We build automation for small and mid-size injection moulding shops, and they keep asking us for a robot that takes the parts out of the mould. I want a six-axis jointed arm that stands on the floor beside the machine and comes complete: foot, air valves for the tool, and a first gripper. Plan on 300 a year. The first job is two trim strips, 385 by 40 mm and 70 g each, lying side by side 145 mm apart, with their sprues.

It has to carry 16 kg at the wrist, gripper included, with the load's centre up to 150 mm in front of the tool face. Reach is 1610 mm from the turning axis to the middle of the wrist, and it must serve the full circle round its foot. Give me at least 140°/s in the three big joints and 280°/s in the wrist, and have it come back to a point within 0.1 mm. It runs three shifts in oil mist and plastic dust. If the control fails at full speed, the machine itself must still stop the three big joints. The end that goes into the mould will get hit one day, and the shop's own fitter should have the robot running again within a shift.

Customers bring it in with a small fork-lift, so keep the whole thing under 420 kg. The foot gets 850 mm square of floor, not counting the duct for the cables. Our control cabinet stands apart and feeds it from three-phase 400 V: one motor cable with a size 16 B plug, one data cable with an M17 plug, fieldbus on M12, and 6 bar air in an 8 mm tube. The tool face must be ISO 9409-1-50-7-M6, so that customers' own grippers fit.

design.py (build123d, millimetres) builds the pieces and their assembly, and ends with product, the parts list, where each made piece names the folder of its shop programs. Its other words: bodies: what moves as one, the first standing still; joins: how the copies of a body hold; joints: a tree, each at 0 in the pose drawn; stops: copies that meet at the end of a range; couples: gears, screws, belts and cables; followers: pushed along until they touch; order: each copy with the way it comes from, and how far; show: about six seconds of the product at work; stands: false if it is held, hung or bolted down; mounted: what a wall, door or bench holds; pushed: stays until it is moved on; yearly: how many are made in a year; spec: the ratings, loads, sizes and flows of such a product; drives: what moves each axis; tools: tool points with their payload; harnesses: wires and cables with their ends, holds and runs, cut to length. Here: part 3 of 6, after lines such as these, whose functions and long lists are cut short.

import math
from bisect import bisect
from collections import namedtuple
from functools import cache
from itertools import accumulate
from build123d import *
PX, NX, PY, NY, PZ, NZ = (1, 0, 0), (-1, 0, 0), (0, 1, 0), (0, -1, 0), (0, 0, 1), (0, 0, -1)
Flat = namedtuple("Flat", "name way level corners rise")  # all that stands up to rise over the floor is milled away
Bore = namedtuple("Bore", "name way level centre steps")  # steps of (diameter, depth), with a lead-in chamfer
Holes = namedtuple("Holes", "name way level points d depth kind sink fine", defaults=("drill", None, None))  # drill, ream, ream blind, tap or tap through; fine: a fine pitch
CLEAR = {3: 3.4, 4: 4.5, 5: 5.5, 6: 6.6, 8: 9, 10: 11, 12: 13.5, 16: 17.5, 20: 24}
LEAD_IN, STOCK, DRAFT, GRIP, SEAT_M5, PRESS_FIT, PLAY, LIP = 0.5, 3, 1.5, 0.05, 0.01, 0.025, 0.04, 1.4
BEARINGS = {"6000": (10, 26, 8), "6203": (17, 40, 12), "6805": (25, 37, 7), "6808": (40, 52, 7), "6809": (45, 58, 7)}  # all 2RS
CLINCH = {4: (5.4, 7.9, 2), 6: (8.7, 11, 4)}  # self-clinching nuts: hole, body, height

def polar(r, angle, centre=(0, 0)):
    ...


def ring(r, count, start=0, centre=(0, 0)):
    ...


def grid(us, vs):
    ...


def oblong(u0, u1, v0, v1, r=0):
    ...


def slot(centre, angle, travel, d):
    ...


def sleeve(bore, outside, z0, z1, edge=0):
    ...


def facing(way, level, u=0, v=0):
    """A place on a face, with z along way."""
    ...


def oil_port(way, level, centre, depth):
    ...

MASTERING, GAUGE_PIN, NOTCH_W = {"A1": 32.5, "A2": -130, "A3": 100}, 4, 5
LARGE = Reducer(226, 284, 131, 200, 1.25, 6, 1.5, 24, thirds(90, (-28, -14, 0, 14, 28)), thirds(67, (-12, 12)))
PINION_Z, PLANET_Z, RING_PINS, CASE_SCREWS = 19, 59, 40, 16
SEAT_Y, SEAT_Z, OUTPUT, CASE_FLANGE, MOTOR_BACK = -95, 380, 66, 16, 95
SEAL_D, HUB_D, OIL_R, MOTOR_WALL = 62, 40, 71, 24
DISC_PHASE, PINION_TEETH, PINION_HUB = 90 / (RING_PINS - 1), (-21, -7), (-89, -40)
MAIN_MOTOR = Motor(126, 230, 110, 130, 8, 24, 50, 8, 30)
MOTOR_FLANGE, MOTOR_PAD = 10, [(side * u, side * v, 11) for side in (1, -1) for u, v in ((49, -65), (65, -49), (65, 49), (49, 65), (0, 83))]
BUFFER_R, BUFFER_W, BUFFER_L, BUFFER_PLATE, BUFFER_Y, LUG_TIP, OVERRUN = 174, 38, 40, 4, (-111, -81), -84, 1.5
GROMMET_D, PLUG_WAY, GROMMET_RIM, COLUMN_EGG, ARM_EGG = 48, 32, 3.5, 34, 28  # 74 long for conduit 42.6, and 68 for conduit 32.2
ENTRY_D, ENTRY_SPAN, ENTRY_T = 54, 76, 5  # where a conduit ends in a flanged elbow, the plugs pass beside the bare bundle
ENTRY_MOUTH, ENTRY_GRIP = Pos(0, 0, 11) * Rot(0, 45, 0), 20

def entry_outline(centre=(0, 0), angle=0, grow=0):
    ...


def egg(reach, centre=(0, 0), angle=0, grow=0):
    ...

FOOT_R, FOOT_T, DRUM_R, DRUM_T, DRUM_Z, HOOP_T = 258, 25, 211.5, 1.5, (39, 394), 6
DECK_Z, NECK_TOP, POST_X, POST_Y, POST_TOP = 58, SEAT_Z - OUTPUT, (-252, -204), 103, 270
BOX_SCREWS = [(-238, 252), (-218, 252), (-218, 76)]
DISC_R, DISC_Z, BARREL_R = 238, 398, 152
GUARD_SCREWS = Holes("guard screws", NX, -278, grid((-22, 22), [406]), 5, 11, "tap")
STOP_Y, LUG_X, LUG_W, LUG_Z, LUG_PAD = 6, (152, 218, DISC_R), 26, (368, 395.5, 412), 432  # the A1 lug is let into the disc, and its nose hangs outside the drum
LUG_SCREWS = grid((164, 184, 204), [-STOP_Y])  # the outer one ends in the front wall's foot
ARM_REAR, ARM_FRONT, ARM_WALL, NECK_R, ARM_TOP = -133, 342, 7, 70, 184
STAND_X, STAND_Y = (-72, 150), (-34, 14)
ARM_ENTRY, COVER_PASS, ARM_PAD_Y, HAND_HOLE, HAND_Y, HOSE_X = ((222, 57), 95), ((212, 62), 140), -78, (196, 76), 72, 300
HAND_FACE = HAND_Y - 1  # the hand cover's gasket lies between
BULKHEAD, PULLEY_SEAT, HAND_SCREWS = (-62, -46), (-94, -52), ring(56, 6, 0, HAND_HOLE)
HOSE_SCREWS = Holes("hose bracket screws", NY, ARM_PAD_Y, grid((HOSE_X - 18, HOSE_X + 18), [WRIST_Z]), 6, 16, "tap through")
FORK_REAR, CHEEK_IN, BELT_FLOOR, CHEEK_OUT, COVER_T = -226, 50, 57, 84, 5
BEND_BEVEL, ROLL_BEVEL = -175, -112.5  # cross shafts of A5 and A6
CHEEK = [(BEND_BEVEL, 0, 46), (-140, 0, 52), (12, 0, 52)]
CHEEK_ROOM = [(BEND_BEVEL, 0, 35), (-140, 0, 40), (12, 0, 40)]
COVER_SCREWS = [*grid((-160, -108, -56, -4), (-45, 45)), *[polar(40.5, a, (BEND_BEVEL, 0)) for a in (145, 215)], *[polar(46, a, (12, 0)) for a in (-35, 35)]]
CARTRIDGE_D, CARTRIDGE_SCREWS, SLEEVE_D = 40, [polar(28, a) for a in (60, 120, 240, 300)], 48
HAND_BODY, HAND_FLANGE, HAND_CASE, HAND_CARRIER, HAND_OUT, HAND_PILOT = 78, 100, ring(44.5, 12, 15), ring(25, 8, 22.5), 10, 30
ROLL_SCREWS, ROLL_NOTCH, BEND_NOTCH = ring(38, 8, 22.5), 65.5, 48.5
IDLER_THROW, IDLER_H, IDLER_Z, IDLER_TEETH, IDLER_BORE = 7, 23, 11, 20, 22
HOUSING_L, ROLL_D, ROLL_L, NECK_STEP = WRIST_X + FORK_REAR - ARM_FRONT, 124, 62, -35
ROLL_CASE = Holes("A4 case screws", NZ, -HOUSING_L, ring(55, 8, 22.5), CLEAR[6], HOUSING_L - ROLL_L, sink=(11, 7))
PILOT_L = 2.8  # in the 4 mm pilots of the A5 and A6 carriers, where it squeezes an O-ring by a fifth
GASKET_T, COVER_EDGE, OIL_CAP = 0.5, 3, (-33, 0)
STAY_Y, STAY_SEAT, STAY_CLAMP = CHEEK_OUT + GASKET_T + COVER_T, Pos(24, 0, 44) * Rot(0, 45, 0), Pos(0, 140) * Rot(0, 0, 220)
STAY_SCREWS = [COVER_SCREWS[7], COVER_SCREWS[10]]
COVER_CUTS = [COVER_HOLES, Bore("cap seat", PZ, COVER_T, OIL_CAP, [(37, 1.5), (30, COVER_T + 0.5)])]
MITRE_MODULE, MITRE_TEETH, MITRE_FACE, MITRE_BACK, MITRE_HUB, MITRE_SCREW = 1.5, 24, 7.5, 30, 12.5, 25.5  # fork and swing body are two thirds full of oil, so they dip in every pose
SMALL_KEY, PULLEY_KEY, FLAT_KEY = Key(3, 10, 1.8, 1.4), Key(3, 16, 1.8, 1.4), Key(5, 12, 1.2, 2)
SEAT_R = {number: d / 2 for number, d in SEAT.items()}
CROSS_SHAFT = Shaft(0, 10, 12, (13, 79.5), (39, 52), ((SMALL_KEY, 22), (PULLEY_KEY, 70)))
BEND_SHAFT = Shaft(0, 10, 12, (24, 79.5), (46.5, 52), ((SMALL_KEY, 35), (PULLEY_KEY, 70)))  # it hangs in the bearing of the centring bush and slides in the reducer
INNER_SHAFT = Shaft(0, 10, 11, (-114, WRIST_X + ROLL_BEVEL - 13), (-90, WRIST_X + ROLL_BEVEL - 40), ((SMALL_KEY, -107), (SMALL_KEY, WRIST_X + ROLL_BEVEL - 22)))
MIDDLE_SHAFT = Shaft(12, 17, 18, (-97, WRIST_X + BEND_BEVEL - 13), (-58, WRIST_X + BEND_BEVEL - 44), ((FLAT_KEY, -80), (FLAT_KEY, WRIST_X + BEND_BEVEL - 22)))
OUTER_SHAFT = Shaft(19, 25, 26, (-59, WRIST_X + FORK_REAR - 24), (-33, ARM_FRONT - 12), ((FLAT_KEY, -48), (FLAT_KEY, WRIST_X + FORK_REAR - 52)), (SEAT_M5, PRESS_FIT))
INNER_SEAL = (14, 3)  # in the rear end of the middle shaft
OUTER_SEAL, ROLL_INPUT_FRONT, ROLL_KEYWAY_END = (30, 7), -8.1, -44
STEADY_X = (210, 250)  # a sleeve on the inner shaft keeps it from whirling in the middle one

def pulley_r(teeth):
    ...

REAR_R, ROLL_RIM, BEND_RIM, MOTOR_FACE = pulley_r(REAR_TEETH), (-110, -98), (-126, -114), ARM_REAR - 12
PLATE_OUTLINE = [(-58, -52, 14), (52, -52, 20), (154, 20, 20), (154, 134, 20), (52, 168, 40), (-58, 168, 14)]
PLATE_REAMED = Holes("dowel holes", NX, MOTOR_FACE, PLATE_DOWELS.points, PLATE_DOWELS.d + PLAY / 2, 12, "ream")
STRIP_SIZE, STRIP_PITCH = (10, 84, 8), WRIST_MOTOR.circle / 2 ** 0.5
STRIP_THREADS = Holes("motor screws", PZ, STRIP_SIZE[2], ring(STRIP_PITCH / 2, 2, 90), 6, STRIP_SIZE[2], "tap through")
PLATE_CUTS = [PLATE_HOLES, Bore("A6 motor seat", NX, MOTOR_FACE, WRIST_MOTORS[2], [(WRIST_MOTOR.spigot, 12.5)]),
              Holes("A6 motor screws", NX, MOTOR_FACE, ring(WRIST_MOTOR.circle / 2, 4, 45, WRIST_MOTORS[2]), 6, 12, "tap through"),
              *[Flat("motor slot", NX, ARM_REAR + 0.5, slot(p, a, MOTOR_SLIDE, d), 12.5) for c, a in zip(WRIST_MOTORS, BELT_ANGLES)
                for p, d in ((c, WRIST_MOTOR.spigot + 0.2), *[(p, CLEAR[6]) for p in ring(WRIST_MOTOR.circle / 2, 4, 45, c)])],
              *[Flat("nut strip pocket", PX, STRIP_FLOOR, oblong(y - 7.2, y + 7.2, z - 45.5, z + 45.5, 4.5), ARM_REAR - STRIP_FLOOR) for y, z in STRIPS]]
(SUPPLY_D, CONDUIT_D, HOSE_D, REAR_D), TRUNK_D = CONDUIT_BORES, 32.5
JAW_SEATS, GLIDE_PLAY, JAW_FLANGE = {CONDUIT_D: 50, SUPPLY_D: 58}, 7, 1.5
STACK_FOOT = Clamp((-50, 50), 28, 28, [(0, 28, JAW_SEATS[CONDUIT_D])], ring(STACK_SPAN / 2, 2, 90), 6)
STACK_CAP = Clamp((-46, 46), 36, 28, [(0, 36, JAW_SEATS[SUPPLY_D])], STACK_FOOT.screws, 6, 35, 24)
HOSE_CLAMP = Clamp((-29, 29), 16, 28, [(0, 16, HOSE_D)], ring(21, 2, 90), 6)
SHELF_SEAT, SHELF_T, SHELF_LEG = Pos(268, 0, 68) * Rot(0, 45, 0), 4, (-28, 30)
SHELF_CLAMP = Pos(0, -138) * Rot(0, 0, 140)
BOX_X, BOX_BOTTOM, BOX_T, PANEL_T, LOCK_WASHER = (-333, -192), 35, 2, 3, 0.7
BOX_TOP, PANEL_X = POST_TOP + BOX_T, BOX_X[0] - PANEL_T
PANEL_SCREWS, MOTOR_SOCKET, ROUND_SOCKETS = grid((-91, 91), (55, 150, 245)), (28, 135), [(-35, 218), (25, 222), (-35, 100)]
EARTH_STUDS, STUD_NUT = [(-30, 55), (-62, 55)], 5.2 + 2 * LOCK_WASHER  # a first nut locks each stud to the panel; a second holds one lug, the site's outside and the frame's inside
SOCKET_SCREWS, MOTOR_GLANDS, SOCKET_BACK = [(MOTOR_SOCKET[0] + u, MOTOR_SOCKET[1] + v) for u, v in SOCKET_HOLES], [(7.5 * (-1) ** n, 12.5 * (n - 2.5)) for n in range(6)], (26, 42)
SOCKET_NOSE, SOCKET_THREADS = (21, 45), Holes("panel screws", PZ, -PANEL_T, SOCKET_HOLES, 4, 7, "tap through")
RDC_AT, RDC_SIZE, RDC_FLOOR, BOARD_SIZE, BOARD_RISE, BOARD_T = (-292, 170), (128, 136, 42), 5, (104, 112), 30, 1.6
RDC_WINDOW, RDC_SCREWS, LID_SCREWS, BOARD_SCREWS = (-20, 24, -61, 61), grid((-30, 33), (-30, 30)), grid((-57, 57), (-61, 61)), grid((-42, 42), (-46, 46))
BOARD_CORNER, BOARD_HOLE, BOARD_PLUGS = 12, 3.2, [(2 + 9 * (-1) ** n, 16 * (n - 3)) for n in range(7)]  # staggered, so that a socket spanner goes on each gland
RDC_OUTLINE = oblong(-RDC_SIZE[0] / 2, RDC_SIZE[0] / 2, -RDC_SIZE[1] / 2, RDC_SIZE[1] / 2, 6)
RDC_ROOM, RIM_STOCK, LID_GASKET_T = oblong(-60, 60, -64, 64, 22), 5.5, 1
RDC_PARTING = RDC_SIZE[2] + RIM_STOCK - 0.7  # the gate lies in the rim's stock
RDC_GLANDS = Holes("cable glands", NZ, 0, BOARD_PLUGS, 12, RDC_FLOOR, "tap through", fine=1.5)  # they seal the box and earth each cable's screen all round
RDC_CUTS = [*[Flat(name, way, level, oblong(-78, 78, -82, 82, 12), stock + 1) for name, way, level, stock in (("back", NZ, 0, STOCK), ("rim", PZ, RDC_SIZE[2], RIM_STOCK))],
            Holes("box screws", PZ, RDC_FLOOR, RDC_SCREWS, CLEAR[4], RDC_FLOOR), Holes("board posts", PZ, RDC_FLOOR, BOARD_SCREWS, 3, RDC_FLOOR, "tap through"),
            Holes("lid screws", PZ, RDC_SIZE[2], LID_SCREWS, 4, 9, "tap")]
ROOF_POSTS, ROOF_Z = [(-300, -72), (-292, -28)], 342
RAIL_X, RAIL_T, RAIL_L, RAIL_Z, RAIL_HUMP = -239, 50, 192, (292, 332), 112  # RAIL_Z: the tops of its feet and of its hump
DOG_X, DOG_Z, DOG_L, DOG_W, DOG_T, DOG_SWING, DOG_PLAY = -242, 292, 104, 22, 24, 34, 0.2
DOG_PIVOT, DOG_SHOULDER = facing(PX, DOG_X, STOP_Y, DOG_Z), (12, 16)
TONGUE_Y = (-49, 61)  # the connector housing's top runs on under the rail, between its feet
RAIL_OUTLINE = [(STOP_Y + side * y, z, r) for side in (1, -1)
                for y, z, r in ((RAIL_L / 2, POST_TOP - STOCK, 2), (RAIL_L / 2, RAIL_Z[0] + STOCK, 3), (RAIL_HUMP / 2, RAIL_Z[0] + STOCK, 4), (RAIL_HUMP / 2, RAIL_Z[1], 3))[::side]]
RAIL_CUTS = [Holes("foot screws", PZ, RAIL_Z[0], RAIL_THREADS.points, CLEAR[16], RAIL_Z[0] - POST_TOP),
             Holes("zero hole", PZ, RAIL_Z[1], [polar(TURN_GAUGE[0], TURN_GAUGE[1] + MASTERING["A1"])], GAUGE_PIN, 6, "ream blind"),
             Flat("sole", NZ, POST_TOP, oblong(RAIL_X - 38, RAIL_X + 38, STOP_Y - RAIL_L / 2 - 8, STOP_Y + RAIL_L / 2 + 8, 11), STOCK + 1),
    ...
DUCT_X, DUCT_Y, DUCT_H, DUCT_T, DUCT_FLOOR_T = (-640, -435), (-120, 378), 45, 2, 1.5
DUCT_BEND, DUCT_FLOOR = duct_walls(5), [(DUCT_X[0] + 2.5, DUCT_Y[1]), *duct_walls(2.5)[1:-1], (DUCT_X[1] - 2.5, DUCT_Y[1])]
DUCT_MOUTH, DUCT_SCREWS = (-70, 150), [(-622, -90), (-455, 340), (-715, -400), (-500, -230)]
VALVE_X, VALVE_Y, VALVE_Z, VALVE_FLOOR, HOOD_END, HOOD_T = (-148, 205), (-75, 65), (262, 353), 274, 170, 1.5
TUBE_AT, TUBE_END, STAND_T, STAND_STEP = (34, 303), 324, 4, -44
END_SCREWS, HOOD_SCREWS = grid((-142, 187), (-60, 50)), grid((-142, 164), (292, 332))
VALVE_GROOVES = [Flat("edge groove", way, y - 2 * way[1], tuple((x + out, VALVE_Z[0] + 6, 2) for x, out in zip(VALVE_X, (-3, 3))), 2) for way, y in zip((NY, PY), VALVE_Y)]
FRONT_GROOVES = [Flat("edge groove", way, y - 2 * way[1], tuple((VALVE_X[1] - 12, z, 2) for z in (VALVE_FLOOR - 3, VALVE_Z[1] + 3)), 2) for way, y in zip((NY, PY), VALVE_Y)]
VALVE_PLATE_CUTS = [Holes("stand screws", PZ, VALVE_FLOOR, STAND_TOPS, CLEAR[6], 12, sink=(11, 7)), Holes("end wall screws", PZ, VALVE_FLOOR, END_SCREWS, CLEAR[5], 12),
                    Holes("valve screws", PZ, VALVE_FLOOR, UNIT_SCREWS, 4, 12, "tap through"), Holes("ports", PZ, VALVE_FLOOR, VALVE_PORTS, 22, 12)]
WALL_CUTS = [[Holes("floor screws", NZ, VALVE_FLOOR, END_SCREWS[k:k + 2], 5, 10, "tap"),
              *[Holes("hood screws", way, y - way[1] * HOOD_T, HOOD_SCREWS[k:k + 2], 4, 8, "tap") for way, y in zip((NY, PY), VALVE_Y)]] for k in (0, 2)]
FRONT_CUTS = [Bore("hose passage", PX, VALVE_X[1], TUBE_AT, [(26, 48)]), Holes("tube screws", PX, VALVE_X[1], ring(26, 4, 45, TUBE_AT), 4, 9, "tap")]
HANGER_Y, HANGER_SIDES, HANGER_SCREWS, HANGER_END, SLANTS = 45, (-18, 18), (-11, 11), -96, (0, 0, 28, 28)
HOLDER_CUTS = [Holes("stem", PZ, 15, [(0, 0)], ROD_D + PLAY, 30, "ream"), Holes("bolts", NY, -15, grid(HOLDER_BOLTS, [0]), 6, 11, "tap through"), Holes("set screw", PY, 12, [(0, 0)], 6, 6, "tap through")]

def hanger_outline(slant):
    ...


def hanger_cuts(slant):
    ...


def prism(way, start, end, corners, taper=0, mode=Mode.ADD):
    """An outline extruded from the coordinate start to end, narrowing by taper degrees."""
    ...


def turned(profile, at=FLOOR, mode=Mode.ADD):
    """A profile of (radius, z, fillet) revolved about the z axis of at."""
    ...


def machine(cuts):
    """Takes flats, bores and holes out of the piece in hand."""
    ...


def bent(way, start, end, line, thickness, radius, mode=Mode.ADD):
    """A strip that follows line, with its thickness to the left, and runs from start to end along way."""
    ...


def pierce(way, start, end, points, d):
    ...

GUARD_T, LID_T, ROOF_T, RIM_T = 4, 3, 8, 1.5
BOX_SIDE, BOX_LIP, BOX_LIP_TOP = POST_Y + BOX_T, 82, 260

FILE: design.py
RDC_NUTS = [(RDC_AT[0] + u, RDC_AT[1] + v) for u, v in RDC_SCREWS]


def housing_lip(side):
    bent(PZ, BOX_BOTTOM, BOX_LIP_TOP, [(BOX_X[0] + 6, side * BOX_SIDE), (BOX_X[0], side * BOX_SIDE), (BOX_X[0], side * BOX_LIP)][::side], BOX_T, BOX_T)
    pierce(NX, BOX_X[0], BOX_X[0] + BOX_T, [(y, z) for y, z in PANEL_SCREWS if y * side > 0], CLINCH[4][0])


def make_connector_housing():
    with BuildPart() as p:
        bent(PX, BOX_X[0] + 6, BOX_X[1], [(BOX_SIDE, BOX_TOP), (-BOX_SIDE, BOX_TOP), (-BOX_SIDE, BOX_BOTTOM)], BOX_T, BOX_T)
        housing_lip(-1)
        prism(PZ, POST_TOP - 1, BOX_TOP + 1, [(0, 0, DRUM_R + 3)], mode=Mode.SUBTRACT)
        prism(NY, -POST_Y, -BOX_SIDE, [(RDC_AT[0] + u, RDC_AT[1] + v, r) for u, v, r in oblong(*RDC_WINDOW, 7)], mode=Mode.SUBTRACT)
        pierce(PY, 0, -BOX_SIDE, BOX_SCREWS, 7)
        for ys in ((-BOX_SIDE - 5, TONGUE_Y[0]), (TONGUE_Y[1], BOX_SIDE + 5)):
            prism(PZ, POST_TOP - 3, BOX_TOP + 1, oblong(RAIL_X - RAIL_T / 2 - 1, 0, *ys, 2), mode=Mode.SUBTRACT)
        pierce(PZ, BOX_TOP, POST_TOP, ROOF_POSTS, CLEAR[6])
        pierce(PY, 0, -BOX_SIDE, RDC_NUTS, CLINCH[4][0])
    return p.part


def make_housing_side():
    with BuildPart() as p:
        prism(PY, POST_Y, BOX_SIDE, oblong(BOX_X[0] + 6, BOX_X[1], BOX_BOTTOM, POST_TOP - 0.5))
        housing_lip(1)
        pierce(PY, BOX_SIDE, 0, BOX_SCREWS, 7)
    return p.part


def make_connector_panel():
    with BuildPart() as p:
        bent(PY, -BOX_SIDE, BOX_SIDE, [(PANEL_X, BOX_TOP), (PANEL_X, BOX_BOTTOM - 7), (-270, BOX_BOTTOM - 7)], PANEL_T, PANEL_T)
        prism(PX, PANEL_X, BOX_X[0], oblong(*[c + side * (half + 0.5) for c, half in zip(MOTOR_SOCKET, SOCKET_NOSE) for side in (-1, 1)], 5), mode=Mode.SUBTRACT)  # size 16 B, for rear mounting
        pierce(NX, PANEL_X, BOX_X[0], ROUND_SOCKETS, 16.5)
        pierce(NX, PANEL_X, BOX_X[0], PANEL_SCREWS, 5)
        pierce(NX, PANEL_X, BOX_X[0], SOCKET_SCREWS, CLEAR[4])
        pierce(NX, PANEL_X, BOX_X[0], EARTH_STUDS, CLEAR[6])
    return p.part


def make_box_roof():
    with BuildPart() as p:
        prism(PZ, ROOF_Z, ROOF_Z + ROOF_T, oblong(-326, -276, -100, 0, 4))
        pierce(PZ, ROOF_Z + ROOF_T, ROOF_Z, ROOF_POSTS, 7)
    return p.part


def rail_outside():
    with BuildPart() as p:
        for side in (-1, 1):
            prism(PX, RAIL_X, RAIL_X + side * RAIL_T / 2, RAIL_OUTLINE, DRAFT)
    return p.part


def make_stop_rail():
    with BuildPart() as p:
        add(rail_outside())
        machine(RAIL_CUTS)
    return p.part


DOG_OUTLINE = [(side * u, v, r) for side in (1, -1) for u, v, r in ((DOG_W / 2, -DOG_W / 2, DOG_W / 2), (DOG_W / 2, DOG_L, 2))[::side]]
DOG_CUTS = [Bore("pivot", PZ, DOG_T, (0, 0), [(DOG_SHOULDER[0] + 0.1, DOG_T + 0.5)]), Flat("head room", PZ, DOG_SHOULDER[1] - DOG_PLAY, oblong(-24, 24, -24, 11, 9), DOG_T - DOG_SHOULDER[1] + DOG_PLAY)]
LUG_OUTLINE = [(x, y - STOP_Y, r) for x, y, r in ((LUG_X[0], -LUG_W / 2, 9), (LUG_X[2], -LUG_W / 2, 6), (LUG_X[2], LUG_W / 2, 6), (LUG_X[0], LUG_W / 2, 9))]
LUG_CUTS = [Holes("screws", NZ, LUG_Z[1], LUG_SCREWS, CLEAR[10], LUG_Z[2] - LUG_Z[1], sink=(18, 10)),
            Flat("tail", NZ, LUG_Z[1], oblong(LUG_X[0] - 14, LUG_X[1], -STOP_Y - 30, 30 - STOP_Y, 11), LUG_Z[1] - LUG_Z[0])]


def make_stop_dog():  # lets A1 turn more than a full circle
    with BuildPart() as p:
        prism(PZ, DOG_PLAY, DOG_T, DOG_OUTLINE)
        machine(DOG_CUTS)
    return p.part


def make_dog_screw():
    with BuildPart() as p:
        (d, length), head = DOG_SHOULDER, 9
        turned([(0, -16), (5, -16, -0.6), (5, 0), (d / 2, 0), (d / 2, length), (9, length), (9, length + head, -0.8), (0, length + head)])
        hexagon(6, length + 4, length + head, Mode.SUBTRACT)
    return p.part


def make_stop_lug():
    with BuildPart() as p:
        prism(PZ, LUG_Z[0], LUG_Z[2], LUG_OUTLINE)
        machine(LUG_CUTS)
    return p.part


@cache
def box_outside():
    with BuildPart() as p:
        for end in (-STOCK, RDC_SIZE[2] + RIM_STOCK):
            prism(PZ, RDC_PARTING, end, RDC_OUTLINE, DRAFT)
    return p.part


@cache
def box_room():
    with BuildPart() as p:
        prism(PZ, RDC_PARTING, RDC_FLOOR, RDC_ROOM, DRAFT)
        fillet(p.faces().sort_by(Axis.Z)[0].edges(), 3)
        prism(PZ, RDC_PARTING, RDC_PARTING + 20, RDC_ROOM, 2 * DRAFT)  # the core's print
    return p.part


def make_board_box():
    with BuildPart() as p:
        add(box_outside())
        add(box_room(), mode=Mode.SUBTRACT)
        machine([*RDC_CUTS, RDC_GLANDS])
    return p.part


def make_board_lid():
    with BuildPart() as p:
        with BuildSketch():
            RectangleRounded(*RDC_SIZE[:2], 6)
            with Locations(LID_SCREWS):
                Circle(CLEAR[4] / 2, mode=Mode.SUBTRACT)
        extrude(amount=LID_T)
    return p.part


def make_lid_gasket():
    with BuildPart() as p:
        prism(PZ, 0, LID_GASKET_T, RDC_OUTLINE)
        prism(PZ, 0, LID_GASKET_T, RDC_ROOM, mode=Mode.SUBTRACT)
        pierce(PZ, LID_GASKET_T, 0, LID_SCREWS, CLEAR[4])
    return p.part


def make_resolver_board():
    with BuildPart() as p:
        with BuildSketch():
            RectangleRounded(*BOARD_SIZE, BOARD_CORNER)
            with Locations(BOARD_SCREWS):
                Circle(BOARD_HOLE / 2, mode=Mode.SUBTRACT)
        extrude(amount=BOARD_T)
    return p.part


def make_duct_floor():
    with BuildPart() as p:
        prism(PZ, 0, DUCT_FLOOR_T, DUCT_FLOOR)
        pierce(PZ, DUCT_FLOOR_T, 0, DUCT_SCREWS, CLEAR[8])
    return p.part


def make_duct_cover():
    with BuildPart() as p:
        bent(PY, *DUCT_Y, [(DUCT_X[1], 0), (DUCT_X[1], DUCT_H), (DUCT_X[0], DUCT_H), (DUCT_X[0], 0)], DUCT_T, DUCT_T)
        prism(PZ, -1, DUCT_H + 1, oblong(DUCT_X[1] - 45, DUCT_X[1] + 20, *DUCT_MOUTH, 10), mode=Mode.SUBTRACT)
        pierce(PZ, DUCT_H, DUCT_H - DUCT_T, DUCT_SCREWS[:2], CLEAR[6])
    return p.part


def make_duct_bend():
    with BuildPart() as p:
        prism(PZ, DUCT_H - DUCT_T, DUCT_H, DUCT_BEND)
        pierce(PZ, DUCT_H, DUCT_H - DUCT_T, DUCT_SCREWS[2:], CLEAR[6])
        for a, b in (DUCT_BEND[k:k + 2] for k in (1, 4, 5, 6)):
            length, edge = math.dist(a, b), Pos(*a) * Rot(0, 0, math.degrees(math.atan2(b[1] - a[1], b[0] - a[0])))
            flange = bent(PX, 3, length - 3, [(0, DUCT_H), (-5, DUCT_H), (-5, 0)], DUCT_T, DUCT_T, Mode.PRIVATE)
            add(edge * flange)
            for x in range(18, int(length) - 36, 46) if a[0] != b[0] else ():
                add(edge * prism(PY, -6, 0, oblong(x, x + 30, 12, 19, 3.4), mode=Mode.PRIVATE), mode=Mode.SUBTRACT)
    return p.part


def make_cable_guard():
    with BuildPart() as p:
        bent(PY, -45, 45, [(GUARD_SCREWS.level, DISC_Z), (GUARD_SCREWS.level, 503), (-192, 520)], GUARD_T, 4)
        pierce(PX, GUARD_SCREWS.level, GUARD_SCREWS.level - GUARD_T, GUARD_SCREWS.points, CLEAR[5])
    return p.part


def make_hand_gasket():
    with BuildPart() as p:
        prism(PY, HAND_FACE, HAND_Y, [(*HAND_HOLE, 64)])
        prism(PY, HAND_FACE, HAND_Y, [(*HAND_HOLE, 48)], mode=Mode.SUBTRACT)
        pierce(PY, HAND_Y, HAND_FACE, HAND_SCREWS, CLEAR[5])
    return p.part


def make_hand_cover():
    with BuildPart() as p:
        prism(PY, HAND_Y, HAND_Y + LID_T, [(*HAND_HOLE, 64)])
        pierce(PY, HAND_Y + LID_T, HAND_Y, HAND_SCREWS, CLEAR[5])
        prism(PY, HAND_Y, HAND_Y + LID_T, egg(ARM_EGG, *COVER_PASS), mode=Mode.SUBTRACT)
    return p.part


def clamp_shelf(at, clamp):
    """A bracket's plate under its clamp, with holes for two self-clinching nuts."""
    add(at * prism(PZ, -SHELF_T, 0, oblong(-clamp.width / 2, clamp.width / 2, clamp.sides[0] - 2, clamp.sides[1] + 2, 8), mode=Mode.PRIVATE))
    machine([(at, Holes("clamp nuts", PZ, 0, clamp.screws, CLINCH[6][0], SHELF_T))])


def make_hose_bracket():
    with BuildPart() as p:
        bent(PX, *SHELF_LEG, [(SHELF_CLAMP.position.Y, -SHELF_T), (ARM_PAD_Y, -SHELF_T), (ARM_PAD_Y, 76)], SHELF_T, SHELF_T)
        clamp_shelf(SHELF_CLAMP, STACK_CAP)
        machine([(SHELF_SEAT.inverse(), Holes("screws", PY, ARM_PAD_Y, HOSE_SCREWS.points, CLEAR[6], SHELF_T))])
    return p.part


def make_hose_stay():
    with BuildPart() as p:
        bent(PX, -12, 12, [(STAY_CLAMP.position.Y, 0), (STAY_Y, 0), (STAY_Y, -12)], SHELF_T, SHELF_T)
        prism(PY, STAY_Y, STAY_Y + SHELF_T, [(-30, -10, 7), (-30, -28, 7), (77, -42, 7), (77, -22, 7), (45, -10, 7)])
        clamp_shelf(STAY_CLAMP, HOSE_CLAMP)
        machine([(STAY_SEAT.inverse(), Holes("screws", NY, STAY_Y, STAY_SCREWS, CLEAR[4], SHELF_T))])
    return p.part


def make_valve_stand():
    with BuildPart() as p:
        bent(PY, -46, 26, [(-58, VALVE_Z[0] - STAND_T), (-23, VALVE_Z[0] - STAND_T), (-23, ARM_TOP), (16, ARM_TOP)], STAND_T, 4)
        pierce(PZ, ARM_TOP + STAND_T, ARM_TOP, grid([0], STAND_Y), CLEAR[6])
        pierce(PZ, VALVE_Z[0], VALVE_Z[0] - STAND_T, grid([STAND_STEP], STAND_Y), CLEAR[6])
    return p.part


def make_valve_hood():
    with BuildPart() as p:
        bent(PX, VALVE_X[0], HOOD_END, [(VALVE_Y[1], VALVE_FLOOR), (VALVE_Y[1], VALVE_Z[1]), (VALVE_Y[0], VALVE_Z[1]), (VALVE_Y[0], VALVE_FLOOR)], HOOD_T, 2)
        pierce(PY, VALVE_Y[1], VALVE_Y[0], HOOD_SCREWS, 5)
    return p.part


def make_cover_gasket():  # drawn as cut; the screws squeeze it by a fifth
    with BuildPart() as p:
        prism(PZ, -GASKET_T, 0, tuple(CHEEK))
        prism(PZ, -GASKET_T, 0, tuple(CHEEK_ROOM), mode=Mode.SUBTRACT)
        pierce(PZ, 0, -GASKET_T, COVER_SCREWS, CLEAR[4])
    return p.part


# ---- Milled pieces
WALL_OUTLINE = oblong(VALVE_Y[0] + HOOD_T, VALVE_Y[1] - HOOD_T, VALVE_FLOOR, VALVE_Z[1] - HOOD_T - 0.5, 3)
VALVE_OUTLINE, FRONT_OUTLINE, WALL_T = oblong(*VALVE_X, *VALVE_Y, 3), oblong(*VALVE_Y, VALVE_FLOOR, VALVE_Z[1], 3), 12

def make_valve_plate():
    with BuildPart() as p:
        prism(PZ, VALVE_Z[0], VALVE_FLOOR, VALVE_OUTLINE)
        machine(VALVE_PLATE_CUTS + VALVE_GROOVES)
    return p.part


def make_valve_rear_wall():
    with BuildPart() as p:
        prism(PX, VALVE_X[0], VALVE_X[0] + WALL_T, WALL_OUTLINE)
        machine(WALL_CUTS[0])
    return p.part


def make_valve_front_wall():
    with BuildPart() as p:
        prism(PX, HOOD_END, VALVE_X[1], FRONT_OUTLINE)
        prism(PX, HOOD_END - WALL_T, HOOD_END, WALL_OUTLINE)
        machine(WALL_CUTS[1] + FRONT_CUTS + FRONT_GROOVES)
    return p.part


def make_motor_plate():
    with BuildPart() as p:
        prism(PX, MOTOR_FACE, ARM_REAR, PLATE_OUTLINE)
        machine([*PLATE_CUTS, PLATE_REAMED])
    return p.part


def make_nut_strip():
    with BuildPart() as p:
        with BuildSketch():
            Rectangle(*STRIP_SIZE[:2])
        extrude(amount=STRIP_SIZE[2])
        machine([STRIP_THREADS])
    return p.part


def make_wrist_cover():
    with BuildPart() as p:
        prism(PZ, 0, COVER_T, tuple(CHEEK))
        fillet(p.edges().group_by(Axis.Z)[-1], COVER_EDGE)
        machine(COVER_CUTS)
    return p.part


def make_hanger(slant):
    with BuildPart() as p:
        prism(PY, *HANGER_SIDES, hanger_outline(slant))
        machine(hanger_cuts(slant))
    return p.part


HOLDER_OUTLINE = [(side * u, v, r) for side in (1, -1) for u, v, r in ((29, -15, 1), (29, -4, 3), (12, -4, 5.5), (12, 12, 8))[::side]]


def make_nipper_holder():
    with BuildPart() as p:
        prism(PZ, -15, 15, HOLDER_OUTLINE)
        machine(HOLDER_CUTS)
    return p.part


# ---- Profiles: 30 x 30, slot 6
BAR_SIDE = [(15, -13.5), (15, -3.1), (13, -3.1), (13, -7), (10.5, -7), (7, -3.5), (7, 3.5), (10.5, 7), (13, 7), (13, 3.1), (15, 3.1), (15, 13.5)]
BAR_SECTION, BAR_BORE = [(c * u - s * v, s * u + c * v) for c, s in ((1, 0), (0, 1), (-1, 0), (0, -1)) for u, v in BAR_SIDE], 6.75


def make_profile(start, end, cuts):
    with BuildPart() as p:
        with BuildSketch(Plane.YZ.offset(start)):
            Polygon(*BAR_SECTION, align=None)
            Circle(BAR_BORE / 2, mode=Mode.SUBTRACT)
        extrude(amount=end - start)
        machine(cuts)
    return p.part


# ---- Conduit clamps
CLAMP_WALL, CLAMP_DRAFT, SQUEEZE = 3, 1, 0.8


def clamp_plan(clamp, inset=0):
    return oblong(inset - clamp.width / 2, clamp.width / 2 - inset, clamp.sides[0] + inset, clamp.sides[1] - inset, (9 if clamp.screws == STACK_FOOT.screws else 6) - inset)


def clamp_back(clamp, inset=0):
    """Rounds the back of the piece in hand."""
    low, high = clamp.sides[0] + inset - 0.3, clamp.sides[1] - inset + 0.3
    prism(PX, -clamp.width, clamp.width, [(low, inset, clamp.crown - inset), (high, inset, clamp.crown - inset), (high, 2 * clamp.height), (low, 2 * clamp.height)], mode=Mode.INTERSECT)


def clamp_pockets(clamp):
    """They leave three ribs that squeeze the conduit, and a boss round each screw"""
    lean, h = clamp.height * math.tan(math.radians(CLAMP_DRAFT)), clamp.height
    with BuildPart() as p:
        prism(PZ, h, CLAMP_WALL, clamp_plan(clamp, CLAMP_WALL), CLAMP_DRAFT)
        prism(PY, *clamp.sides, [(-1 - lean, 0), (1 + lean, 0), (1, h), (-1, h)], mode=Mode.SUBTRACT)
        for centre in clamp.screws:
            turned([(0, 0), (clamp.screw + 0.5 + lean, 0), (clamp.screw + 0.5, h), (0, h)], Pos(*centre), Mode.SUBTRACT)
        if clamp.crown:
            clamp_back(clamp, CLAMP_WALL)
        for _, y in clamp.screws if clamp.sunk else ():
            prism(PZ, 0, clamp.sunk + CLAMP_WALL, oblong(-clamp.width, clamp.width, y - 10.5, y + 10.5), CLAMP_DRAFT, Mode.SUBTRACT)
        for y, z, d in clamp.bores:
            if z < h:
                prism(PX, -clamp.width, clamp.width, [(y, z, d / 2 + CLAMP_WALL)], mode=Mode.SUBTRACT)
    return p.part


def make_clamp(clamp):
    with BuildPart() as p:
        prism(PZ, clamp.height, 0, clamp_plan(clamp), CLAMP_DRAFT)
        if clamp.crown:
            clamp_back(clamp)
        for _, y in clamp.screws if clamp.sunk else ():
            prism(PZ, 0, clamp.sunk, oblong(-10, 10, *sorted((y - math.copysign(7.2, y), 2 * y)), 3), CLAMP_DRAFT, Mode.SUBTRACT)
        add(clamp_pockets(clamp), mode=Mode.SUBTRACT)
        for y, z, d in clamp.bores:
            prism(PX, -clamp.width, clamp.width, [(y, z, (d - SQUEEZE) / 2)], mode=Mode.SUBTRACT)
        for centre in clamp.screws:
            prism(PZ, 0, clamp.height, [(*centre, CLEAR[clamp.screw] / 2)], -CLAMP_DRAFT, Mode.SUBTRACT)
    return p.part


def make_jaw(conduit, gliding, slant=0):
    """Half a bought insert. A gripping one squeezes the conduit; a gliding one is flared to both ends"""
    r, half = (JAW_SEATS[conduit] - SQUEEZE) / 2, STACK_CAP.width / 2
    end = half + JAW_FLANGE
    bore = [(r - 0.5, end), ((conduit + GLIDE_PLAY) / 2 - 0.5, 0, 25), (r - 0.5, -end)] if gliding else [(0, end), (0, -end)]
    with BuildPart() as p:
        turned([*[(r + out, side * z) for side in (-1, 1) for out, z in ((0, half), (JAW_FLANGE, half), (JAW_FLANGE, end))[::side]], *bore], facing(PX, 0))
        if not gliding:
            turned(sleeve(0, conduit - SQUEEZE, -2 * end, 2 * end), Rot(0, 0, slant) * facing(PX, 0), Mode.SUBTRACT)
        split(bisect_by=Plane.XY, keep=Keep.BOTTOM)
    return p.part


def make_conduit_flange():
    with BuildPart() as p:
        prism(PZ, 0, ENTRY_T, entry_outline())
        fillet(p.edges().group_by(Axis.Z)[-1], 1)
        turned(sleeve(0, ENTRY_D - 0.4, -4, 1, 0.5))
        pierce(PZ, ENTRY_T, -4, [(0, 0)], 48)
        pierce(PZ, ENTRY_T, 0, ring(ENTRY_SPAN / 2, 2), CLEAR[5])
    return p.part


def make_conduit_elbow():  # its two shells are drawn as one
    with BuildPart() as p:
        with Locations(ENTRY_MOUTH * Rot(0, 0, 20)):
            Sphere(27)
        turned([(0, 0), (21.5, 0), (21.5, 18), (25, 18, 1), (25, 29, 1.5), (0, 29)], ENTRY_MOUTH)
        for side in (-1, 1):
            turned(sleeve(0, 9, -9, 9, 1), ENTRY_MOUTH * facing(PX, 0, side * 26, 23.5))
        prism(PZ, -30, ENTRY_T, oblong(-50, 50, -50, 50), mode=Mode.SUBTRACT)
        turned([(0, 0), (23.5, 0), (23.5, 12, 8), (12, 28, 8), (0, 30)], mode=Mode.SUBTRACT)
        turned(sleeve(0, CONDUIT_D - SQUEEZE, 0, 30), ENTRY_MOUTH, Mode.SUBTRACT)
    return p.part


# ---- Grommets: z runs out of the wall
GROMMET_Z, GROMMET_GRIP, GROMMET_WALL, GROMMET_SLIT = (-12, 5), 0.2, 4, 1


def grommet_hollow(reach):
    """Behind the blind side"""
    with BuildPart() as p:
        prism(PZ, GROMMET_Z[0], 0, egg(reach, grow=-GROMMET_WALL))
        prism(PZ, GROMMET_Z[0], 0, [(0, 0, GROMMET_D / 2 - 0.5)], mode=Mode.SUBTRACT)
        fillet(p.edges().filter_by(Axis.Z).group_by(Axis.X)[0], 1.5)
    return p.part


def grommet_rim(reach):
    with BuildPart() as p:
        prism(PZ, 0, GROMMET_Z[1], egg(reach, grow=GROMMET_RIM), 8)
        fillet(p.edges().group_by(Axis.Z)[-1], 3)
    return p.part


def make_grommet(reach, bore):  # it opens at its slit to go round the laid conduit
    with BuildPart() as p:
        add(grommet_rim(reach))
        prism(PZ, GROMMET_Z[0], 0, egg(reach, grow=GROMMET_GRIP))
        chamfer(p.edges().group_by(Axis.Z)[0], 1)
        add(grommet_hollow(reach), mode=Mode.SUBTRACT)
        prism(PZ, *GROMMET_Z, [(0, 0, bore / 2)], mode=Mode.SUBTRACT)
        prism(PZ, *GROMMET_Z, oblong(-GROMMET_D, 0, -GROMMET_SLIT / 2, GROMMET_SLIT / 2), mode=Mode.SUBTRACT)
    return p.part


# ---- Turned pieces
POST_PROFILE, SPACER_PROFILE, BUSH_FLANGE = sleeve(7, 14, 0, ROOF_Z - BOX_TOP), [(15, 0, -0.4), (19.98, 0, -0.4), (19.98, 12, -0.4), (17, 12), (17, 10), (15, 10, -0.4)], 2.5
BUSH_PROFILE = [(11, CHEEK_IN - PILOT_L, -0.4), ((HAND_PILOT - PLAY / 2) / 2, CHEEK_IN - PILOT_L, -0.3), ((HAND_PILOT - PLAY / 2) / 2, BELT_FLOOR), (31, BELT_FLOOR, -0.3), (31, BELT_FLOOR + BUSH_FLANGE, -0.3),
                (16, BELT_FLOOR + BUSH_FLANGE), (16, 61, -0.3), (SEAT_R["6000"], 61, -0.4), (SEAT_R["6000"], 52), (11, 52)]  # it holds the bearing and the seal of the A5 input shaft
BUSH_HOLES = Holes("screws", PZ, BELT_FLOOR + BUSH_FLANGE, HAND_CARRIER, CLEAR[5], BUSH_FLANGE)
GAUGE_PROFILE = [(GAUGE_PIN / 2, -10), (4, -10, -0.7), (4, -2), (3.1, -2), (3.1, 0), (8, 0, -0.5), (8, 6, -0.5), (6, 6), (6, 16, -1), (GAUGE_PIN / 2, 16)]
GAUGE_CAP_PROFILE = [(5.85, 7), (7.2, 7), (7.2, 17.5, 1), (0, 17.5), (0, 16), (5.85, 16)]
STEADY_PROFILE = sleeve(INNER_SHAFT.middle - 0.09, MIDDLE_SHAFT.bore - 0.3, *STEADY_X)
SLEEVE_FRONT = ROLL_BEVEL - MITRE_BACK - 1
SLEEVE_PROFILE = [(SEAT_R["6203"], FORK_REAR - 4, -0.5), (28 - PLAY / 2, FORK_REAR - 4, -0.5), (28 - PLAY / 2, FORK_REAR + 4, -0.5), (SLEEVE_D / 2 + GRIP / 2, FORK_REAR + 4), (SLEEVE_D / 2 + GRIP / 2, FORK_REAR + 24),
                  (SLEEVE_D / 2 - 0.5, FORK_REAR + 26), (SLEEVE_D / 2 - 0.5, SLEEVE_FRONT, -1), (SEAT_R["6000"], SLEEVE_FRONT, -0.4), (SEAT_R["6000"], SLEEVE_FRONT - 8), (11, SLEEVE_FRONT - 8),
                  (11, SLEEVE_FRONT - 11), (19.4, SLEEVE_FRONT - 11), (19.4, BEND_BEVEL - MITRE_BACK - 1), (SEAT_R["6203"], BEND_BEVEL - MITRE_BACK - 1)]
SLEEVE_WINDOW = Flat("gear window", NX, -8, [(0, BEND_BEVEL, 20)], 17)


def make_turned(profile, cuts=()):
    with BuildPart() as p:
        turned(profile)
        machine(cuts)
    return p.part


def keyway(bore, width, rise, z0, z1):
    prism(PZ, z0, z1, oblong(0, bore / 2 + rise, -width / 2, width / 2), mode=Mode.SUBTRACT)


def flank(module, teeth, backlash):
    """Radius and half angle of a tooth gap, from root to tip."""
    pitch = module * teeth / 2
    base, root, tip = pitch * math.cos(math.radians(20)), pitch - 1.25 * module, pitch + 1.05 * module
    roll = lambda r: math.tan(a := math.acos(min(base / r, 1))) - a
    return [(r, math.degrees(math.pi / 2 / teeth + backlash / 2 / pitch + roll(r) - roll(pitch))) for r in (root + (tip - root) * k / 4 for k in range(5))]


def spur_teeth(module, teeth, z0, z1):
    """Cuts the gaps; a tooth stands on +x."""
    sides = [[Vector(*polar(r, 180 / teeth + side * a), z0) for r, a in flank(module, teeth, 0.06)] for side in (-1, 1)]
    beyond = Vector(*polar(module * (teeth / 2 + 2), 180 / teeth), z0)
    gap = Face(Wire([Edge.make_spline(sides[0]), Edge.make_line(sides[0][-1], beyond), Edge.make_line(beyond, sides[1][-1]), Edge.make_spline(sides[1][::-1]), Edge.make_line(sides[1][0], sides[0][0])]))
    extrude([Rot(0, 0, 360 * k / teeth) * gap for k in range(teeth)], z1 - z0, dir=PZ, mode=Mode.SUBTRACT)


def pinion_profile(gear):
    (rear, front), bore, tip, neck = PINION_HUB, MAIN_MOTOR.shaft / 2, gear.module * (PINION_Z / 2 + 1), gear.module * 8
    floor = MAIN_MOTOR.reach - MOTOR_BACK
    return [(bore, rear, -0.5), (HUB_D / 2, rear, -0.5), (HUB_D / 2, front - 3), (HUB_D / 2 - 2.5, front), (neck, front), (neck, PINION_TEETH[0]), (tip, PINION_TEETH[0]),
            (tip, PINION_TEETH[1], -0.8), (4.5, PINION_TEETH[1]), (4.5, floor), (bore + 3.6, floor), (bore + 3.6, floor - 5), (bore, floor - 5)]


def make_input_pinion(gear):
    with BuildPart() as p:
        turned(pinion_profile(gear))
        keyway(MAIN_MOTOR.shaft, MAIN_MOTOR.key, 3.3, PINION_HUB[0], MAIN_MOTOR.reach - MOTOR_BACK - 4)
        spur_teeth(gear.module, PINION_Z, *PINION_TEETH)
    return p.part


def shaft_profile(shaft):
    (z0, z1), (s0, s1), (r0, r1) = shaft.ends, shaft.shoulders, [(shaft.seat + over) / 2 for over in shaft.over]
    rear = [(shaft.bore / 2, z0 + INNER_SEAL[1]), (INNER_SEAL[0] / 2, z0 + INNER_SEAL[1]), (INNER_SEAL[0] / 2, z0, -0.3)] if shaft.bore == MIDDLE_SHAFT.bore else [(shaft.bore / 2, z0)]
    return [*rear, (r0, z0, -0.5), (r0, s0), (shaft.middle / 2, s0), (shaft.middle / 2, s1), (r1, s1), (r1, z1, -0.5), (shaft.bore / 2, z1)]


def shaft_cuts(shaft):
    seats = [Flat("keyway", PX, shaft.seat / 2 - key.depth, slot((0, z), 90, (key.length - key.width) / 2, key.width), key.depth + 0.2) for key, z in shaft.keys]
    return seats + [Holes("rim screw", PZ, shaft.ends[1], [(0, 0)], 4, 10, "tap")] * (shaft in (CROSS_SHAFT, BEND_SHAFT))


def make_shaft(shaft):
    with BuildPart() as p:
        turned(shaft_profile(shaft))
        machine(shaft_cuts(shaft))
    return p.part


GROOVE_R, GROOVE_DEPTH, GROOVE_FLARE, TIP_R = 1.6, 2.2, 8, 0.5  # HTD 5M


def belt_groove(teeth):
    """The groove on +x, from tip to tip: a round root and flared flanks, which are rounded into the rim."""
    r = pulley_r(teeth)
    root = r - GROOVE_DEPTH + GROOVE_R
    angle = GROOVE_FLARE + math.degrees(math.asin((GROOVE_R + TIP_R - root * math.sin(math.radians(GROOVE_FLARE))) / (r - TIP_R)))
    brow, foot = polar(TIP_R, GROOVE_FLARE - 90, polar(r - TIP_R, angle)), polar(GROOVE_R, GROOVE_FLARE + 90, (root, 0))
    with BuildLine() as groove:
        RadiusArc(polar(r, angle), brow, TIP_R)
        Line(brow, foot)
        mirror(about=Plane.XZ)
        ThreePointArc(foot, (r - GROOVE_DEPTH, 0), (foot[0], -foot[1]))
    return groove.wire()


def make_pulley(pulley):
    groove = belt_groove(pulley.teeth)
    gap = Face(Wire([*groove.edges(), *Wire.make_polygon([groove @ 1, (pulley_r(pulley.teeth) + 2, 0), groove @ 0], close=False).edges()]))
    with BuildPart() as p:
        turned(pulley.profile)
        with BuildSketch(Plane.XY.offset(pulley.rim[0])):
            with PolarLocations(0, pulley.teeth):
                add(gap)
        extrude(amount=pulley.rim[1] - pulley.rim[0], mode=Mode.SUBTRACT)
        keyway(pulley.bore, pulley.key, pulley.rise, *pulley.hub)
    return p.part


def make_pulley_rim(teeth, screw):
    with BuildPart() as p:
        with BuildSketch():
            Circle(round(pulley_r(teeth) + 2.5))
            Circle(CLEAR[screw] / 2, mode=Mode.SUBTRACT)
        extrude(amount=RIM_T)
    return p.part


# ---- Bought units: main reducers
CARRIER_PORT = oil_port(PZ, OUTPUT, (0, 0), 27)  # a cross hole joins it to the room behind the output seal


def crank_places(gear):
    return ring(gear.module * (PINION_Z + PLANET_Z) / 2, 3, 180)


def case_holes(gear):
    return Holes("case screws", PZ, CASE_FLANGE, ring(gear.screw_r, CASE_SCREWS, 180 / CASE_SCREWS), CLEAR[8], CASE_FLANGE, sink=(14, 8.5))


def carrier_threads(gear):
    return [Holes("output screws", PZ, OUTPUT, points, d, depth, "tap through") for points, d, depth in ((gear.outer, 8, 18), (gear.inner, 12, 22)) if points] + [CARRIER_PORT] * (gear == LARGE)


def make_reducer_case(gear):
    c, body_r = gear.carrier / 2, gear.body / 2 - PLAY
    with BuildPart() as p:
        turned([(c + 6, -8), (body_r, -8, -1), (body_r, 0), (gear.flange / 2, 0, -1), (gear.flange / 2, CASE_FLANGE, -1.5), (body_r, CASE_FLANGE, 2), (body_r, OUTPUT - 5, -1),
                (c + 6, OUTPUT - 5), (c + 6, 40), (c, 40), (c, 13), (c + 6, 13)])
        turned(sleeve(gear.body + 4, gear.body + 12, 0, 2.4), mode=Mode.SUBTRACT)
        with BuildSketch(Plane.XY.offset(13)):
            with PolarLocations(c, RING_PINS):
                Circle(gear.pin / 2)
        extrude(amount=27)
        machine([case_holes(gear)])
    return p.part


def make_reducer_carrier(gear):
    c = gear.carrier / 2
    with BuildPart() as p:
        turned(sleeve(30, 2 * c - 6.06, -4, 14))
        turned([(0, 39), (c - 3.03, 39), (c - 3.03, 53.5), (c - PLAY, 53.5), (c - PLAY, OUTPUT, -0.8), (0, OUTPUT)])
        with BuildSketch(Plane.XY.offset(14)):
            with PolarLocations(0.66 * c, 3):
                Circle(0.16 * c)
        extrude(amount=25)
        pierce(NZ, -4, 50.1, crank_places(gear), gear.journal + 0.06)
        machine(carrier_threads(gear) + [Holes("drain", NX, -c, [(0, 52.6)], 4, c)] * (gear == LARGE))
    return p.part


def make_crankshaft(gear):
    with BuildPart() as p:
        turned(sleeve(0, gear.module * (PLANET_Z + 2), -19, -9))
        spur_teeth(gear.module, PLANET_Z, -19, -9)
        turned(sleeve(0, gear.journal, -9, 50))
        for side, z in ((1, 15), (-1, 27)):
            prism(PZ, z, z + 11, [(side * gear.throw, 0, gear.journal / 2 + 4)])
    return p.part


def make_cycloid_disc(gear):
    c, e, points = gear.carrier / 2, gear.throw, []
    for k in range(8 * (RING_PINS - 1)):
        t = 360 * k / 8 / (RING_PINS - 1)
        points.append(Vector(*polar(c, t)) - Vector(*polar(e, RING_PINS * t)) - (Vector(*polar(c, t)) - Vector(*polar(e * RING_PINS, RING_PINS * t))).normalized() * (gear.pin / 2 + 0.15))
    points = [point.rotate(Axis.Z, DISC_PHASE) for point in points]
    with BuildPart() as p:
        with BuildSketch():
            with BuildLine():
                for k in range(0, len(points), 2):
                    ThreePointArc(points[k - 1], points[k], points[k + 1])
            make_face()
            Circle(15, mode=Mode.SUBTRACT)
            with Locations(crank_places(gear)):
                Circle(gear.journal / 2 + 4.03, mode=Mode.SUBTRACT)
            with PolarLocations(0.66 * c, 3):
                Circle(0.16 * c + e + 1, mode=Mode.SUBTRACT)
        extrude(amount=5.5, both=True)
    return p.part


def make_ring(bore, outside, width, edge=0):
    """Bearing rings, seals, washers and shims."""
    with BuildPart() as p:
        turned(sleeve(bore, outside, 0, width, edge))
    return p.part


def make_o_ring(bore, cord):
    with BuildPart() as p:
        Torus((bore + cord) / 2, cord / 2)
    return p.part


# ---- Bought units: servo motors
def motor_holes(motor):
    return Holes("flange screws", NZ, -MOTOR_FLANGE, ring(motor.circle / 2, 4, 45), CLEAR[motor.screw], MOTOR_FLANGE)


def make_motor_housing(motor):
    half, rear, notch, seat = motor.square / 2, -motor.length, motor.circle / 8 ** 0.5 - motor.screw, motor.journal + 1
    with BuildPart() as p:
        prism(PZ, 0, rear + 36, oblong(-half, half, -half, half, -motor.square / 8))
        prism(PZ, rear + 36, rear + 6, oblong(3 - half, half - 3, 3 - half, half - 3, -motor.square / 6))
        chamfer(p.edges().group_by(Axis.Z)[0], 2)
        turned(sleeve(0, motor.square - 28, rear, rear + 9, 2))  # the resolver's cover
        for seam in (-MOTOR_FLANGE - 12, rear + 50):  # of the bearing shields
            with BuildSketch(Plane.XY.offset(seam)):
                Rectangle(motor.square + 2, motor.square + 2)
                Rectangle(motor.square - 1.6, motor.square - 1.6, mode=Mode.SUBTRACT)
            extrude(amount=1, mode=Mode.SUBTRACT)
        for turn in range(0, 360, 90):
            add(Rot(0, 0, turn) * prism(PZ, -MOTOR_FLANGE, rear, oblong(notch, half + 20, notch, half + 20, motor.screw), mode=Mode.PRIVATE), mode=Mode.SUBTRACT)
        turned(sleeve(0, motor.spigot - PLAY, -1, 3, 0.5))
        turned([(0, 3), (motor.journal / 2 + 0.3, 3), (motor.journal / 2 + 0.3, -5), (seat, -5), (seat, -22), (half - 11, -22), (half - 11, rear + 52), (seat, rear + 52), (seat, rear + 36),
                (18, rear + 36), (18, rear + 32), (26, rear + 32), (26, rear + 5), (0, rear + 5)], mode=Mode.SUBTRACT)
        machine([motor_holes(motor)])
    return p.part


def make_motor_stator(motor):
    outer, bore, front, rear = motor.square / 2 - 11, motor.square / 4, -50, 54 - motor.length
    with BuildPart() as p:
        turned(sleeve(2 * bore, 2 * outer, rear + 8, front - 8))
        with BuildSketch(Plane.XY.offset(rear)):
            with PolarLocations((bore + outer) / 2 - 1, 9):
                RectangleRounded(outer - bore - 6, 0.62 * bore, 2)
        extrude(amount=front - rear)
    return p.part


def shaft_thread(motor):
    return Holes("centre thread", PZ, motor.reach, [(0, 0)], motor.key, 2 * motor.key + 5, "tap through")


def make_motor_rotor(motor):
    r, journal, magnets, rear = motor.shaft / 2 - 0.005, motor.journal / 2 - 0.02, motor.square / 4 - 0.6, -motor.length
    with BuildPart() as p:
        turned([(0, motor.reach), (r, motor.reach, -0.8), (r, 4), (journal, 4), (journal, -58), (magnets, -58), (magnets, rear + 62), (journal, rear + 62), (journal, rear + 34), (7, rear + 34),
                (7, rear + 28), (15.5, rear + 28), (15.5, rear + 12), (0, rear + 12)])
        prism(PX, r - 3, r + 0.38 * motor.key, ((0, 8 + motor.key / 2, motor.key / 2 - 0.01), (0, motor.reach - 1.3 * motor.key, motor.key / 2 - 0.01)))
        machine([shaft_thread(motor)])
    return p.part


def make_motor_socket(d, angled):
    with BuildPart() as p:
        prism(PZ, 0, 3, oblong(-d / 2 - 2, d / 2 + 2, -d / 2 - 2, d / 2 + 2, 3))
        turned([(0, 3), (d / 2, 3), (d / 2, 1.3 * d + 3 if angled else d, 4 * angled), (0, 1.3 * d + 3 if angled else d)])
        if angled:
            turned(sleeve(0, d - 2, 0, d + 4, 0.5), facing(PX, 0, 0, 0.8 * d))
    return p.part


# ---- Bought units: wrist
ROLL_THREADS = Holes("case screws", NZ, -ROLL_L, ROLL_CASE.points, 6, 14, "tap through")
ROLL_HOLES = Holes("carrier screws", NZ, -ROLL_L, ROLL_SCREWS, CLEAR[6], ROLL_L, sink=(11, 9))
HAND_RATIOS = {"A5": 74, "A6": 41}  # one more where the case turns, as at A5
HAND_CASE_PROFILE = [(11, -18), (HAND_BODY / 2 - PLAY / 2, -18, -0.8), (HAND_BODY / 2 - PLAY / 2, 0), (HAND_FLANGE / 2, 0), (HAND_FLANGE / 2, 8, -0.5), (33, 8), (33, -16), (11, -16)]
HAND_CARRIER_PROFILE = [(11, -15.9), (32.97, -15.9), (32.97, HAND_OUT, -0.5), (HAND_PILOT / 2, HAND_OUT), (HAND_PILOT / 2, 6), (11, 6)]
HAND_HOLES = Holes("case screws", PZ, 8, HAND_CASE, CLEAR[4], 8, sink=(7.5, 4.2))
IDLER_HOLE = Holes("screw", PZ, IDLER_H, [(IDLER_THROW, 0)], CLEAR[5], IDLER_H)
HAND_THREADS = Holes("output screws", PZ, HAND_OUT, HAND_CARRIER, 5, 13, "tap through")


def make_reducer_input(bore, outside, z0, z1, key):
    with BuildPart() as p:
        turned(sleeve(bore, outside, z0, z1, 0.4))
        keyway(bore, key.width, key.rise, z0, z1)
    return p.part


def make_roll_input():
    with BuildPart() as p:
        turned(sleeve(OUTER_SHAFT.seat, 37.94, -ROLL_L, ROLL_INPUT_FRONT, 0.4))
        keyway(OUTER_SHAFT.seat, FLAT_KEY.width, FLAT_KEY.rise, -ROLL_L, ROLL_KEYWAY_END)
        machine([Bore("seal seat", PZ, ROLL_INPUT_FRONT, (0, 0), [OUTER_SEAL])])
    return p.part


COUPLING_THREAD = Holes("set screw", NX, -12, [(0, -125)], 4, 6, "tap through")


def make_coupling():
    with BuildPart() as p:
        turned([(7.01, -135, -0.4), (12, -135, -0.5), (12, -99, -0.5), (5 + PLAY / 2, -99, -1), (5 + PLAY / 2, -115), (7.01, -115)])
        machine([COUPLING_THREAD])
        keyway(14, 5, 2.3, -135, -115)
        keyway(10, 3, SMALL_KEY.rise, -115, -99)
    return p.part


def mitre_thread(bore):
    return Holes("set screw", NX, -MITRE_HUB, [(0, MITRE_SCREW)], 4, MITRE_HUB - bore / 2 + 1, "tap through")


def make_mitre_gear(bore, key):
    m, cone = MITRE_MODULE, MITRE_MODULE * MITRE_TEETH / 2 ** 0.5
    toe = 1 - MITRE_FACE / cone
    heel = lambda rise, size=1: (size * (cone + rise) / 2 ** 0.5, size * (cone - rise) / 2 ** 0.5)
    side = [polar(r, a) for r, a in flank(m, MITRE_TEETH * 2 ** 0.5, 0.1)]
    gap = [*side, (cone + 1.6 * m, 0), *[(u, -v) for u, v in side[::-1]]]
    cutter = Solid.make_loft([Wire.make_polygon([(heel(u - cone, size)[0], v * size, heel(u - cone, size)[1]) for u, v in gap]) for size in (0.6, 1.1)], ruled=True)
    with BuildPart() as p:
        turned([(bore / 2, heel(-1.6 * m, toe)[1]), heel(-1.6 * m, toe), heel(m, toe), heel(m), heel(-2 * m), (MITRE_HUB, heel(-2 * m)[1]), (MITRE_HUB, MITRE_BACK, -0.5), (bore / 2, MITRE_BACK, -0.3)])
        with PolarLocations(0, MITRE_TEETH):
            add(cutter, mode=Mode.SUBTRACT)
        keyway(bore, key.width, key.rise, 0, MITRE_BACK)
        machine([mitre_thread(bore)])
    return p.part


def make_belt(teeth, centres, width, idler=False):  # its teeth and those of the idlers are left off
    wheels = [(0, 0, pulley_r(teeth)), (centres, 0, pulley_r(teeth))]
    wheels += [(centres / 2 - IDLER_THROW, IDLER_Z, pulley_r(IDLER_TEETH)), wheels[0]] * idler
    with BuildPart() as p:
        prism(PZ, -width / 2, width / 2, tuple((u, v, r + 1.7) for u, v, r in wheels))
        prism(PZ, -width / 2, width / 2, tuple(wheels), mode=Mode.SUBTRACT)
    return p.part


def make_key(key):
    with BuildPart() as p:
        with BuildSketch(Plane.YZ):
            SlotOverall(key.length, key.width, rotation=90)
        extrude(amount=3)
    return p.part


def make_bearing_ring(number, outer):
    bore, outside, width = BEARINGS[number]
    race, seat = (bore + 0.32 * (outside - bore) + 0.06 * outer) / 2, (outside if outer else bore) / 2
    balls = [(race, 0.3 * width), (race + 0.2 * width, 0.5 * width), (race, 0.7 * width)] * (number in ("6805", "6809"))
    return make_turned([(seat, 0, -0.3), (race, 0, -0.3), *balls, (race, width, -0.3), (seat, width, -0.3)])


# ---- Bought units: buffers, sockets, valves and gripping heads
# The buffers of A2, A3 and A5 are elastomer on steel and are drawn as one solid
BUFFER_HOLES = Holes("screw", PZ, BUFFER_L, [(0, 0)], CLEAR[8], BUFFER_L, sink=(15, BUFFER_L - BUFFER_PLATE))
SWING_BUFFER_PROFILE = [(0, -5), (2, -5), (2, 0), (9.5, 0), (9.5, 4.5, 2), (3.5, 4.5, 0.5), (3.5, 2.5), (0, 2.5)]
ROUND_SOCKET_PROFILE = [(0, -14), (8, -14), (8, 0), (13, 0), (13, 5, -1), (9, 5), (9, 16), (0, 16)]
REAR_SOCKET_PROFILE = [(0, -14), (9, -14), (9, -8), (12, -8, -1), (12, -PANEL_T), (8, -PANEL_T), (8, 9), (7, 9), (7, 16), (0, 16)]
CUP_PROFILE = [(0, 3), (17, 0), (20, 0), (20, 1.5), (8, 7), (11, 10), (7, 13), (7, 18), (3, 18), (3, 11), (0, 11)]
PLUNGER_PROFILE = [(0, 11), (3, 11), (3, 18), (7, 18), (7, 22), (4, 22), (4, 46), (5, 46), (5, 76, -0.5), (0, 76)]
REST_PROFILES = [[(0, 0), (pad, 0, 1), (pad, 6, 1), (4, 6), (4, length - 36), (5, length - 36), (5, length, -0.5), (0, length)] for pad, length in ((5.5, 104), (14, 68))]
KNOB_PROFILE = [(0, -12.4), (1.8, -12.4, -0.3), (1.8, -10), (2.5, -10), (2.5, 0), (4.5, 0), (4.5, 10), (8, 12), (8, 26, 4), (0, 26)]
